**Hand-over after the visit: microcentrifuge rotor**

The customer runs clinical and teaching labs and spins small samples all day on our benchtop machine. They need a removable fixed-angle rotor for 24 capped tubes of 1.5 or 2 mL. We expect to sell 5,000 a year.

**What they want**
- At least 14,000 x g at the tube tips at the motor's 13,200 rpm, with all 24 places alike, because results are compared across a run.
- Filled tubes weigh up to 3.75 g. Bodies are 10.8 mm across, overall length is 39 to 40.6 mm, and rims are 13 x 1.2 mm.
- No more than 195 mm across, and no more than 1.0 kg empty.
- Stress at full speed and load no higher than a third of yield.
- No more than 10 N of rotating unbalance, empty.
- It stays clamped in a chamber cooled to -9 C.
- Nothing drops off or gets lost when it is off the machine, even upside down.
- Users have tightened rotors that were not fully home. That must be impossible.
- The key that fits it must also free it when the seat has stuck.
- It is washed in mild detergent, wiped with 70% ethanol and autoclaved whole at 121 C for 20 minutes.

**What it must fit**
- Upright shaft, running anticlockwise from above: a cone of 40 degrees included, 16 mm across at its gauge plane, small end up. A 4 x 24 mm cross pin is centred 7 mm above that plane. Above the pin is an M8 stud, ending 32 mm above the plane. Motor torque is under 0.5 N m.
- Our deep 10 mm hexagon socket key, pulled to about 4 N m by hand, 5 at most.
- Our snap-on lid: edge 129 mm across. Its catch needs a 4.5 mm ball on a 3.4 mm neck, on the axis, centred 11.9 mm above the lid's edge.

We have turning, milling up to five axes, sheet metal, moulding and assembly in house, and regular suppliers for castings, forgings, heat treatment, coatings, springs and standard hardware.

The designer's answer:

Heights count from the shaft's gauge plane, which is level with the hub's lower face and 1 mm above the rotor's foot.

## What 13,200 rpm does

1. **Speed.** 13,200 rpm is 1,382 rad/s. For 14,000 x g the tips must lie at 14,000 x 9.81 / 1,382² = 0.072 m or more.
2. **Tube load.** With all its mass taken at a radius of 82.7 mm, a 3.75 g tube pulls 0.00375 x 1,382² x 0.0827 = 593 N.
3. **The metal's own load.** A free aluminium ring of 86.5 mm radius carries 2,810 x 1,382² x 0.0865² = 40 MPa of hoop stress before any bore weakens it. The body loads itself more than the tubes do.
4. **Clamping.** 4 N m on M8 gives about 4 / (0.2 x 0.008) = 2,500 N. At 5 N m on a greased thread it is 5 / (0.15 x 0.008) = 4,170 N.

## Placing 24 equal tubes

5. **One row.** Two nested rows of 12 would put the inner tips at a smaller radius, so the places would not be alike. One row on a 111 mm circle has a pitch of 111 x sin 7.5° = 14.5 mm, which clears the 13 mm rims and leaves about 3.5 mm of metal between bores below their lead-ins.
6. **45 degrees.** On the same circle, 30 degrees from the axis puts the shortest tube's tip at 55.5 + 37.8 x 0.5 = 74.4 mm. That is 14,500 x g, with little in hand. 60 degrees gives more force, but loads the tube lengthwise with at least 593 x sin 60° = 514 N, against 419 N at 45 degrees, and the thin rim has to carry it. At 45 degrees every tip lies at 82 mm or more, which gives about 16,000 x g.
7. **Bores.** They are 11 mm across, for 0.2 mm of play, and 39.4 mm deep, which is the longest tube less its rim. Every tube hangs by its rim on a 14.5 mm wide conical band. The ends are balls of 5.5 mm radius. A flat end of the same depth would have its corner at a radius of 87.2 mm, outside the skirt. With the ball, the 173 mm skirt leaves 1.5 mm of wall.

## Keeping the body under a kilogram

8. **Hollow underside.** A 6 mm web joins the hub to the tube ring. Filling the space beneath it would add about 0.55 kg and miss the mass limit. On its underside the web meets the hub in a 4 mm fillet and the ring in one of 8 mm, because radial load turns the corner there.
9. **Material.** Steel in this shape would weigh 0.87 x 7.85 / 2.81 = 2.4 kg. Aluminium 6061-T6 yields at about 275 MPa, and a third of that, 92 MPa, is less than the estimated peak (see the check). 7075-T6, taken at 420 MPa, allows 140. It is aged at about 121 C, so short steam cycles should change it little.
10. **Blank.** A cast blank's pores could start fatigue cracks. A plain disc of 173 x 40.5 mm weighs 2.7 kg, two thirds of it chips. At 5,000 a year a die forging should pay for its dies.

## Seating, clamping and letting go

11. **Cone seat.** The hub carries the matching 40 degree cone, well below the web, where speed widens the hub least. At a friction of 0.12 and 2,500 N it holds 0.12 x 2,500 / (sin 20° + 0.12 cos 20°) x 6.5 mm = 4.3 N m. At top speed 1,500 N or more stays on the cone and holds 2.6 N m, still far above the motor's 0.5.
12. **Pin slot.** The slot is 4.2 mm wide and 9.5 deep. A slot cut right across would split the hub, and the cone would spread the halves. This one is closed, 28.2 mm long in a 36 mm hub, so above its lead-in a ring 3.9 mm thick remains past each end. It lines up with two opposite places, so a line marked between them can show the user where it is.
13. **Nut height.** With the hub standing on the pin, the rotor is 9 mm too high and the stud reaches only 23 mm above the hub's face. The nut's bearing face sits 24 mm above that face, so the thread cannot start. Seated, the stud enters 8 mm, one diameter.
14. **Cold.** Aluminium shrinks more than the steel shaft. The cone's apex is 8 / tan 20° = 22 mm above the gauge plane, and the washer's seat is at 22.4. A hub that shrinks about the apex slides along the cone and hardly changes the clamped height, as long as the cone's dry-lubricant coating lets it slide.
15. **Captive nut.** A loose nut would get lost. This one has a 17.6 mm collar shut in the 18 mm bore of the boss under a circlip, with 3 mm of lift. After 2.4 turns of loosening, the collar meets the circlip with 5 mm of thread still engaged, and further turning jacks the rotor up. At a friction of 0.6 the cone holds with 2,500 x (0.6 - 0.364) / (0.6 + 0.364) = 610 N, which takes about 0.2 x 8 x 610 = 980 N mm at the key.
16. **Circlip.** Its lugs are inverted, so a clear 14.4 mm is left round the nut's 12.5 mm barrel. The groove is to DIN 472, with 1.9 mm of land above it. If only a third of the circle bears, the 1,020 N of a stuck cone (see the check) shears that land at 1,020 / (π x 19 x 1.9 / 3) = 27 MPa.
17. **Washer.** It keeps the turning nut off the aluminium and presses on it with 2,500 / 122 mm² = 20 MPa. Its recess is 4 mm deep against 3 mm of lift, so it stays centred upside down.
18. **Lid.** The nut occupies the axis, so the ball and neck are turned on its top. A gutter inside the rim, 129.2 mm across, locates the lid's edge.

## Making it

- **Body:** forged and aged by a supplier, then turned in two chuckings, with cone and underside cut together so that they run true. The slot is milled. The bores are drilled and reamed in an indexing jig, and their ends ball-milled. Each bore's axis passes 25 mm from the boss's edge, so tool and holder have a straight way in. The body is balanced by taking metal from the foot between bores, then black anodised so that the oxide covers those cuts. Last, a supplier gives the cone alone its dry-lubricant coating, cured at 120 C at most so that the 7075 keeps its temper.
- **Nut:** stainless 303, turned from bar, tapped from below, hexagon milled, passivated.
- **Bought:** ISO 7089 M8 washer in stainless steel; 18 x 1 circlip with inverted lugs in stainless spring steel.

## Putting it together

1. Lay the washer, lightly greased, in its recess.
2. Drop the nut in, ball up.
3. Squeeze the circlip, pass it over the nut and let it into its groove.
4. Check that the nut turns freely and cannot be pulled out.
5. Check balance on a reference shaft.

## Check against the brief

- **Force at the tips, places alike:** met, about 16,000 x g with the shortest tube.
- **Tubes:** met; 11 mm bores, room for the rims and for the longest tube.
- **Diameter:** met, 173 mm.
- **Mass:** met, 0.89 kg.
- **A third of yield:** to be tested. The estimated peak is about 120 MPa at the slot's root, with the nut at 5 N m on a greased thread, against 140. The test needs the cone's coating in place, since a slippery cone spreads the hub more.
- **Unbalance:** to be tested. A body balanced to 2 microns gives 0.87 x 0.000002 x 1,382² = 3.3 N, but play in nut and washer, the circlip's gap and any unevenness in the cone's coating add to it.
- **Clamped at -9 C:** to be tested, and the weakest point. If the cone is dry and does not slide, the nut can unload. The cone then locks itself and the pin drives. Drag on the nut acts to tighten it. So the hub's cone has a dry-lubricant coating, specified to keep its friction near 0.12, well below tan 20° = 0.364, so that it slides while the nut still holds about half its load. Speed widens the hub and can by itself take 1,000 of the nut's 2,500 N, so what is left in the cold at full speed must be worked out, then measured. It adds a step to the body, and its life through washing and autoclaving has to be tested before release.
- **Nothing lost:** met; the nut's 17.6 mm collar cannot pass the circlip's 14.4 mm opening, and the washer lies behind the nut.
- **No tightening when not home:** met, by 1 mm with the pin against the hub's face; a pin caught on the slot's 45 degree lead-in slides home.
- **Freed by the same key:** to be tested on dry cones. After 5 N m on a greased thread, a cone with a friction of 0.6 would hold with 4,170 x 0.245 = 1,020 N, against 610 N after 4 N m, so 1,020 N is the load set for the circlip. Shrunk on by cold, it would hold harder still. The pull that frees a cold cone with its coating worn off must be measured, and the rotor not sold until its circlip is shown to carry that, and 1,020 N at least. The user's other hand must hold the body, because the shaft turns freely.
- **Shaft, key and lid:** met on sizes, for a socket less than 18 mm across outside, since it dips into the boss; the lid's snap is to be tested.
- **Cleaning and autoclave:** to be tested over repeated cycles. Bleach and alkali attack the body, so the instructions rule them out.
- **5,000 a year:** not costed. Milling 24 ball ends with a small cutter is the slowest work, and a ball-ended form reamer would remove most of it.

design.py (build123d, millimetres) builds the pieces and their assembly, and ends with product, the parts list, where each made piece names the folder of its shop programs. Its other words: bodies: what moves as one, the first standing still; joins: how the copies of a body hold; joints: a tree, each at 0 in the pose drawn; flexible: thin and springy; stops: copies that meet at the end of a range; order: each copy with the way it comes from, and how far; show: about six seconds of the product at work; stands: false if it is held, hung or bolted down; spins: how it spins; hosted: borne by the machine named in part_of; part_of: the larger machine; yearly: how many are made in a year; spec: the ratings, loads, sizes and flows of such a product.

FILE: design.py
"""Fixed-angle microcentrifuge rotor for 24 tubes of 1.5 or 2 mL, with its captive nut."""
from math import cos, radians, sin, tan

from build123d import *


# Tube bores: the standard rotor hole for 1.5 and 2 mL tubes (10.8 across, 39 to 40.6 long, rim 13 x 1.2)
PLACES = 24
TUBE_ANGLE = 45
BORE_D = 11
BORE_LEAD = 0.35  # 0.6 at the sides, where the band rises; it leaves a land all round for the tube's rim
BORE_DEPTH = 39.4  # to the tip of its ball end: every tube hangs by its rim, and at speed the long ones settle in the ball
BALL_END = BORE_DEPTH - BORE_D / 2  # depth of the ball's centre
MOUTH_R, MOUTH_Z = 55.5, 32
SIN, COS = sin(radians(TUBE_ANGLE)), cos(radians(TUBE_ANGLE))

# Body, upper side
SKIRT_R, SKIRT_ANGLE, SKIRT_FILLET = 86.5, 53, 3
SHOULDER_R, SHOULDER_Z, SHOULDER_FILLET = 67.8, 36, 0.8
RIM_R, RIM_WALL, RIM_Z = 66.3, 1.7, 39
GUTTER_Z, GUTTER_FILLET = 35.6, 1  # takes the edge of the lid
BAND_WIDTH = 14.5
FLOOR_Z, FLOOR_FILLET = 20.5, 4
BOSS_R, BOSS_Z, HUB_EDGE = 11.5, 40.5, 0.8
FLARE_R, FLARE_Z, FLARE_FILLET = 14, 27, 3
EDGE = 0.4

# Body, underside
RING_UNDER = 8.5  # from a bore's axis to the underside of the tube ring
FOOT_FILLET = 6
WEB_Z, WEB_FILLET = 14.5, 8
HUB_R, HUB_Z, HUB_FILLET = 18, 1, 4

# The cone lies well below the web, where the hub widens least: of the nut's 2,500 N, 1,500 N or more stay on it at top speed
CONE_D, CONE_ANGLE = 16, 40  # at the mouth, and included angle
SHAFT_HOLE_D = 10  # above its pin the shaft is a stud of 8, which stretches and keeps the nut tight
STUD_IN = 8  # of the shaft's stud in the tightened nut
PIN_IN = STUD_IN + 1  # of the shaft's 4 mm drive pin in its slot: while the hub stands on the pin, the stud can't reach the nut
SLOT_W, SLOT_DEPTH, SLOT_FILLET, SLOT_LEAD = 4.2, PIN_IN + 0.5, 1, 0.8
PIN_L = 24  # the slot ends round just past the pin, and an unbroken ring of the hub holds the cone's spreading force
SLOT_TURN = -1.5 * 360 / PLACES  # in line with places 1 and 13
POCKET_D = 18
POCKET_Z = 23.4  # its floor
GROOVE_D, GROOVE_W, GROOVE_Z = 19, 1.1, 37.5  # DIN 472 groove for a bore of 18
NUT_LIFT = 3  # then the collar meets the circlip, and the thread that is still engaged jacks the rotor off its cone

# Thrust washer, ISO 7089 M8, and the recess that centres it
WASHER_BORE, WASHER_D, WASHER_T = 8.4, 16, 1.6
RECESS_D, RECESS_H = WASHER_D + 0.3, NUT_LIFT + 1  # deeper than the nut lifts, so the washer stays in it upside down

# Nut; heights count from its bearing face
NUT_Z, NUT_TURN = POCKET_Z + WASHER_T, 5
NOSE_D, NOSE_H = 15.5, 3.5  # reaches down to the washer in its recess
COLLAR_D, COLLAR_TOP, COLLAR_EDGE = 17.6, GROOVE_Z - NUT_LIFT - NUT_Z, 0.2  # a nearly sharp edge bears on the circlip
BARREL_D, BARREL_H = 12.5, 14
HEX_AF, HEX_TOP, HEX_CHAMFER = 10, 17.5, 30  # for a 10 mm socket
CROWN_ANGLE = 15
NECK_D, NECK_FILLET = 3.4, 1.5
BALL_D, BALL_Z = 4.5, 22.5  # the lid's catch snaps over it
THREAD_D, THREAD_PITCH, THREAD_DEPTH = 8, 1.25, 13.5  # M8, with the tap's lead; 9.7 or more is full thread
TAP_DRILL_D, TAP_DRILL_DEPTH, DRILL_POINT = 6.8, 15.5, 140
THREAD_LEAD = 0.3

# Circlip with inverted lugs, for a bore of 18; it keeps the nut in the rotor
CLIP_T = 1
CLIP_BORE, CLIP_TAPER = 14.4, 0.7
LUG_FROM, LUG_TO = 28, 48  # degrees from the middle of the gap
EYE_D = 1.2
CLIP_TURN = 27


def on_ring(along, above):
    """(r, z) of a point of the tube ring: along a bore from its mouth, and above its axis."""
    return MOUTH_R + along * SIN + above * COS, MOUTH_Z - along * COS + above * SIN


def ring_r(above, z):
    """Radius at height z of a cone that runs parallel to the bores."""
    r0, z0 = on_ring(0, above)
    return r0 + (z0 - z) * SIN / COS


# Half section of the body, face by face: corners as (r, z, fillet)
CREST, BAND_FOOT = on_ring(0, BAND_WIDTH / 2), on_ring(0, -BAND_WIDTH / 2)
SKIRT_Z = SHOULDER_Z - (SKIRT_R - SHOULDER_R) * tan(radians(SKIRT_ANGLE))
CONE_Z = HUB_Z + (CONE_D - SHAFT_HOLE_D) / 2 / tan(radians(CONE_ANGLE / 2))
SEAT = [(SHAFT_HOLE_D / 2, CONE_Z, 0), (CONE_D / 2, HUB_Z, HUB_EDGE)]
HUB = [(HUB_R, HUB_Z, HUB_EDGE), (HUB_R, WEB_Z, HUB_FILLET)]
HOLLOW = [(ring_r(-RING_UNDER, WEB_Z), WEB_Z, WEB_FILLET), (ring_r(-RING_UNDER, 0), 0, FOOT_FILLET)]
FOOT = [(SKIRT_R, 0, FOOT_FILLET)]
SKIRT = [(SKIRT_R, SKIRT_Z, SKIRT_FILLET), (SHOULDER_R, SHOULDER_Z, EDGE), (RIM_R, SHOULDER_Z, SHOULDER_FILLET), (RIM_R, RIM_Z, EDGE)]
GUTTER = [(RIM_R - RIM_WALL, RIM_Z, EDGE), (RIM_R - RIM_WALL, GUTTER_Z, GUTTER_FILLET), (ring_r(BAND_WIDTH / 2, GUTTER_Z), GUTTER_Z, GUTTER_FILLET)]
BOWL = [(*CREST, EDGE), (*BAND_FOOT, EDGE), (BAND_FOOT[0], FLOOR_Z, FLOOR_FILLET)]
BOSS = [(FLARE_R, FLOOR_Z, FLARE_FILLET), (BOSS_R, FLARE_Z, FLARE_FILLET), (BOSS_R, BOSS_Z, HUB_EDGE)]
POCKET = [
    (POCKET_D / 2, BOSS_Z, EDGE),
    (POCKET_D / 2, POCKET_Z + RECESS_H + (POCKET_D - RECESS_D) / 2, 0),
    (RECESS_D / 2, POCKET_Z + RECESS_H, 0),
    (RECESS_D / 2, POCKET_Z, 0),
    (SHAFT_HOLE_D / 2, POCKET_Z, 0),
]
SLOT = [
    (0, HUB_Z, 0),
    (SLOT_W / 2 + SLOT_LEAD, HUB_Z, 0),
    (SLOT_W / 2, HUB_Z + SLOT_LEAD, 0),
    (SLOT_W / 2, HUB_Z + SLOT_DEPTH, SLOT_FILLET),
    (0, HUB_Z + SLOT_DEPTH, 0),
]

# Half section of the nut
NOSE = [(NOSE_D / 2, 0, EDGE), (NOSE_D / 2, NOSE_H, EDGE), (COLLAR_D / 2, NOSE_H + (COLLAR_D - NOSE_D) / 2, EDGE)]
STEM = [
    (COLLAR_D / 2, COLLAR_TOP, COLLAR_EDGE),
    (BARREL_D / 2, COLLAR_TOP, EDGE),
    (BARREL_D / 2, HEX_TOP - (BARREL_D - HEX_AF) / 2 * tan(radians(HEX_CHAMFER)), 0),
    (HEX_AF / 2, HEX_TOP, 0),
    (NECK_D / 2, HEX_TOP + (HEX_AF - NECK_D) / 2 * tan(radians(CROWN_ANGLE)), NECK_FILLET),
]


def section(corners):
    """A half section from its corners (r, z, fillet)."""
    with BuildSketch(mode=Mode.PRIVATE) as sketch:
        Polygon(*[corner[:2] for corner in corners], align=None)
        for r, z, radius in corners:
            if radius:
                fillet(sketch.vertices().sort_by_distance((r, z, 0))[0], radius)
    return sketch.sketch


def bore_mouths():
    """The middle of each mouth, with z pointing out of the bore."""
    return [Rot(0, 0, (place + 0.5) * 360 / PLACES) * Pos(MOUTH_R, 0, MOUTH_Z) * Rot(0, -TUBE_ANGLE, 0) for place in range(PLACES)]


def make_rotor_body():
    r = BORE_D / 2
    with BuildPart() as tube_bore:
        with BuildSketch(Plane.XZ):
            with BuildLine():
                end = CenterArc((0, -BALL_END), r, -90, 90)
                Polyline(end @ 1, (r, -BORE_LEAD), (r + 2 * BORE_LEAD, BORE_LEAD), (0, BORE_LEAD), end @ 0)
            make_face()
        revolve(axis=Axis.Z)
    with BuildPart() as slot_end:
        with BuildSketch(Plane.XZ):
            add(section(SLOT))
        revolve(axis=Axis.Z)
    with BuildPart() as body:
        with BuildSketch(Plane.XZ):
            add(section(SEAT + HUB + HOLLOW + FOOT + SKIRT + GUTTER + BOWL + BOSS + POCKET))
            with Locations((0, GROOVE_Z)):
                Rectangle(GROOVE_D / 2, GROOVE_W, align=Align.MIN, mode=Mode.SUBTRACT)
        revolve(axis=Axis.Z)
        with BuildSketch(Plane.YZ.rotated((0, 0, SLOT_TURN))):
            add(section(SLOT))
            mirror(about=Plane.YZ)
        extrude(amount=PIN_L / 2, both=True, mode=Mode.SUBTRACT)
        with PolarLocations(PIN_L / 2, 2, SLOT_TURN):
            add(slot_end.part, mode=Mode.SUBTRACT)
        with Locations(*bore_mouths()):
            add(tube_bore.part, mode=Mode.SUBTRACT)
    return body.part


def make_rotor_nut():
    drill_r, thread_r = TAP_DRILL_D / 2, THREAD_D / 2
    tapped_hole = [
        (0, TAP_DRILL_DEPTH + drill_r / tan(radians(DRILL_POINT / 2)), 0),
        (drill_r, TAP_DRILL_DEPTH, 0),
        (drill_r, THREAD_DEPTH, 0),
        (thread_r, THREAD_DEPTH, 0),
        (thread_r, THREAD_LEAD, 0),
        (thread_r + THREAD_LEAD, 0, 0),
    ]
    with BuildPart() as nut:
        with BuildSketch(Plane.XZ):
            add(section(NOSE + STEM + [(NECK_D / 2, BALL_Z, 0), (0, BALL_Z, 0)] + tapped_hole))
        revolve(axis=Axis.Z)
        with Locations((0, 0, BALL_Z)):
            Sphere(BALL_D / 2)
        with BuildSketch(Plane.XY.offset(BARREL_H)):
            Circle(COLLAR_D / 2)
            RegularPolygon(HEX_AF / 2, 6, major_radius=False, mode=Mode.SUBTRACT)
        extrude(amount=HEX_TOP - BARREL_H, mode=Mode.SUBTRACT)
    return nut.part


def make_thrust_washer():
    with BuildPart() as washer:
        with BuildSketch():
            Circle(WASHER_D / 2)
            Circle(WASHER_BORE / 2, mode=Mode.SUBTRACT)
        extrude(amount=WASHER_T)
    return washer.part


def make_circlip():
    """As it sits in its groove, with the gap toward +x."""
    middle, width = (GROOVE_D + CLIP_BORE) / 4, (GROOVE_D - CLIP_BORE) / 2
    gap = GROOVE_D * tan(radians(LUG_FROM))
    with BuildPart() as clip:
        with BuildSketch():
            with Locations((-CLIP_TAPER, 0)):
                Circle(GROOVE_D / 2 - CLIP_TAPER)
            Circle(CLIP_BORE / 2, mode=Mode.SUBTRACT)
            Polygon((0, 0), (GROOVE_D, -gap), (GROOVE_D, gap), align=None, mode=Mode.SUBTRACT)
            for start, end in ((LUG_FROM, LUG_TO), (-LUG_TO, -LUG_FROM)):
                SlotArc(Edge.make_circle(middle, start_angle=start, end_angle=end), width)
            with PolarLocations(middle, 2, -LUG_FROM, 2 * LUG_FROM, endpoint=True):
                Circle(EYE_D / 2, mode=Mode.SUBTRACT)
        extrude(amount=CLIP_T)
    return clip.part


if __name__ == "__main__":
    assembly = Compound(children=[
        Location() * make_rotor_body(),  # Rotor body-1
        Location((0, 0, POCKET_Z)) * make_thrust_washer(),  # Thrust washer-1
        Location((0, 0, NUT_Z), (0, 0, NUT_TURN)) * make_rotor_nut(),  # Rotor nut-1
        Location((0, 0, GROOVE_Z), (0, 0, CLIP_TURN)) * make_circlip(),  # Circlip-1
    ])

NUT_RANGE = round(NUT_LIFT / THREAD_PITCH * 360, 1)
JACK_TURN = round((STUD_IN - NUT_LIFT) / THREAD_PITCH * 360, 1)  # with the collar on the circlip, the nut lowers or raises the rotor
SNUG_TURN = 8
ON_HEXAGON = [0, -HEX_AF / 2, NUT_Z + (BARREL_H + HEX_TOP) / 2]  # turned with a socket key, not with the fingers
ON_SKIRT = [SKIRT_R, 0, FOOT_FILLET]
GRAMS = 887  # with 7075 at 2.81 g/cm3
TUBE_TRAVEL = 38
WEIGHT, SHAFT_TRAVEL = round(GRAMS * 9.81 / 1000, 1), NUT_Z + NUT_LIFT - HUB_Z
CLAMPING = [["Rotor nut-1", "Thrust washer-1"], "thread of the motor shaft"]
JACKING = [["Rotor nut-1", "Circlip-1"], "thread and cone of the motor shaft"]

product = {
    "name": "Fixed-angle microcentrifuge rotor, 24 x 1.5/2 mL",
    "yearly": 5000,
    "part_of": "benchtop microcentrifuge",
    "stands": False,  # bolted to the motor shaft in use; off the machine it stands on its foot
    "pieces": {
        "Rotor body": {"folder": "rotor_body", "material": "aluminium 7075-T6", "finish": "black anodised"},  # and a dry-lubricant coating on the cone alone
        "Rotor nut": {"folder": "rotor_nut", "material": "stainless steel 303", "finish": "stainless steel",
                      "threads": [{"male": False, "d": THREAD_D, "pitch": THREAD_PITCH, "from": [0, 0, 0], "to": [0, 0, THREAD_DEPTH]}]},
        "Thrust washer": {"bought": "ISO7089 M8", "material": "stainless steel 304", "finish": "stainless steel"},
        "Circlip": {"bought": "internal circlip with inverted lugs 18 x 1", "material": "stainless spring steel 301",
                    "finish": "#c2ad72 stainless steel", "flexible": True},  # straw-coloured from tempering
    },
    # The washer lies loose but captive under the nut until it is tightened
    "bodies": {"rotor": ["Rotor body-1", "Thrust washer-1", "Circlip-1"], "nut": ["Rotor nut-1"]},
    "joins": [["Circlip-1", "Rotor body-1", "snap"]],  # squeezed with pliers and let into its groove
    "joints": [{"name": "nut", "type": "screw", "on": "rotor", "moves": "nut", "at": [0, 0, NUT_Z], "axis": [0, 0, 1],
                "pitch": THREAD_PITCH, "range": [0, NUT_RANGE], "hosted": True}],  # on the shaft's stud; at the circlip it turns on without rising, and off the machine it floats
    "stops": [{"joint": "nut", "at": 0, "between": ["Rotor nut-1", "Thrust washer-1"]},
              {"joint": "nut", "at": NUT_RANGE, "between": ["Rotor nut-1", "Circlip-1"]}],
    "spins": {"axis": [0, 0, 1], "at": [0, 0, 0]},  # driven anticlockwise, so that drag tightens the nut; not free like a top
    "order": [
        {"put": ["Rotor body-1"]},
        {"put": ["Thrust washer-1"], "from": [0, 0, 1], "travel": 20},
        {"put": ["Rotor nut-1"], "from": [0, 0, 1], "travel": 20},
        {"put": ["Circlip-1"], "from": [0, 0, 1], "travel": 15},
    ],
    "show": [{"move": {"nut": NUT_RANGE}, "seconds": 1.5}, {"move": {"nut": 0}, "seconds": 1.5}, {"move": {"spin": 1080}, "seconds": 3}],
    "spec": {
        "size": [2 * SKIRT_R, 2 * SKIRT_R, None],
        "grams": GRAMS,
        "rpm": 13200,
        "rcf": 16110,
        "mates": [["Rotor body-1", "tube 1.5 hole"], ["Rotor body-1", "tube 2 hole"], ["Rotor nut-1", "M8"]],
        "wetted": ["Rotor body-1", "Rotor nut-1", "Thrust washer-1", "Circlip-1"],  # by spills and cleaning only
        "meets": ["water", "ethanol", "autoclave"],
        "range_c": [-9, 121],
        "loads": [
            {"on": "Rotor body-1", "newtons": 590, "way": [cos(radians(180 / PLACES)), sin(radians(180 / PLACES)), 0],
             "at": list((bore_mouths()[0] * Pos(BORE_D / 2, 0, -0.8 * BALL_END)).position)},  # one full tube at top speed
            {"on": "Rotor nut-1", "newtons": 2500, "way": [0, 0, -1], "at": [0, 0, NUT_Z + STUD_IN / 2]},  # the stud's pull at 4 N m
            {"on": "Circlip-1", "newtons": 1020, "way": [0, 0, 1]},  # jacking the rotor off a dry cone after 5 N m on a greased thread
        ],
        "acts": [
            {"act": "set rotor on shaft", "mate": "motor shaft", "grip": "Rotor body-1", "at": ON_SKIRT, "by": ["weight"],
             "curve": [[0, -WEIGHT], [SHAFT_TRAVEL, -WEIGHT]], "source": "worked"},
            {"act": "screw rotor down onto its cone", "mate": "motor shaft", "grip": "Rotor nut-1", "at": ON_HEXAGON, "hold": "Rotor body-1",
             "by": JACKING, "curve": [[0, 20], [JACK_TURN, 20]], "source": "worked"},  # degrees of the nut, N mm
            {"act": "rotor fix", "joint": "nut", "from": NUT_RANGE, "to": 0, "grip": "Rotor nut-1", "at": ON_HEXAGON, "hold": "Rotor body-1",
             "by": CLAMPING, "curve": [[NUT_RANGE, 20], [SNUG_TURN, 30], [0, 4000]], "source": "worked"},
            {"act": "tube into hole", "mate": "tube 1.5", "hold": "Rotor body-1", "by": ["wall friction"],
             "curve": [[0, 0.01], [TUBE_TRAVEL, 0.01]], "source": "worked"},
            {"act": "lid latch on", "mate": "rotor lid", "hold": "Rotor body-1", "by": ["spring catch of the lid, over the ball"],
             "curve": [[0, 0], [1.2, 20], [2, 0], [3, -5]], "source": "estimate"},
            {"act": "lid latch off", "mate": "rotor lid", "hold": "Rotor body-1", "by": ["spring catch of the lid, over the ball"],
             "curve": [[0, 5], [0.5, 20], [1.5, 1], [3, 0.5]], "source": "estimate"},
            {"act": "tube from hole", "mate": "tube 1.5", "hold": "Rotor body-1", "by": ["weight", "wall friction"],
             "curve": [[0, 0.02], [TUBE_TRAVEL, 0.02]], "source": "worked"},
            {"act": "rotor release", "joint": "nut", "from": 0, "to": NUT_RANGE, "grip": "Rotor nut-1", "at": ON_HEXAGON, "hold": "Rotor body-1",
             "by": CLAMPING, "curve": [[0, 3000], [SNUG_TURN, 30], [NUT_RANGE, 20]], "source": "worked"},
            {"act": "jack rotor off its cone", "mate": "motor shaft", "grip": "Rotor nut-1", "at": ON_HEXAGON, "hold": "Rotor body-1",
             "by": JACKING, "curve": [[0, 20], [SNUG_TURN, 700], [2 * SNUG_TURN, 40], [JACK_TURN, 40]], "source": "worked"},  # degrees of the nut, N mm
            {"act": "lift", "mate": "motor shaft", "grip": "Rotor body-1", "at": ON_SKIRT, "by": ["weight"],
             "curve": [[0, WEIGHT], [SHAFT_TRAVEL, WEIGHT]], "source": "worked"},
        ],
    },
}
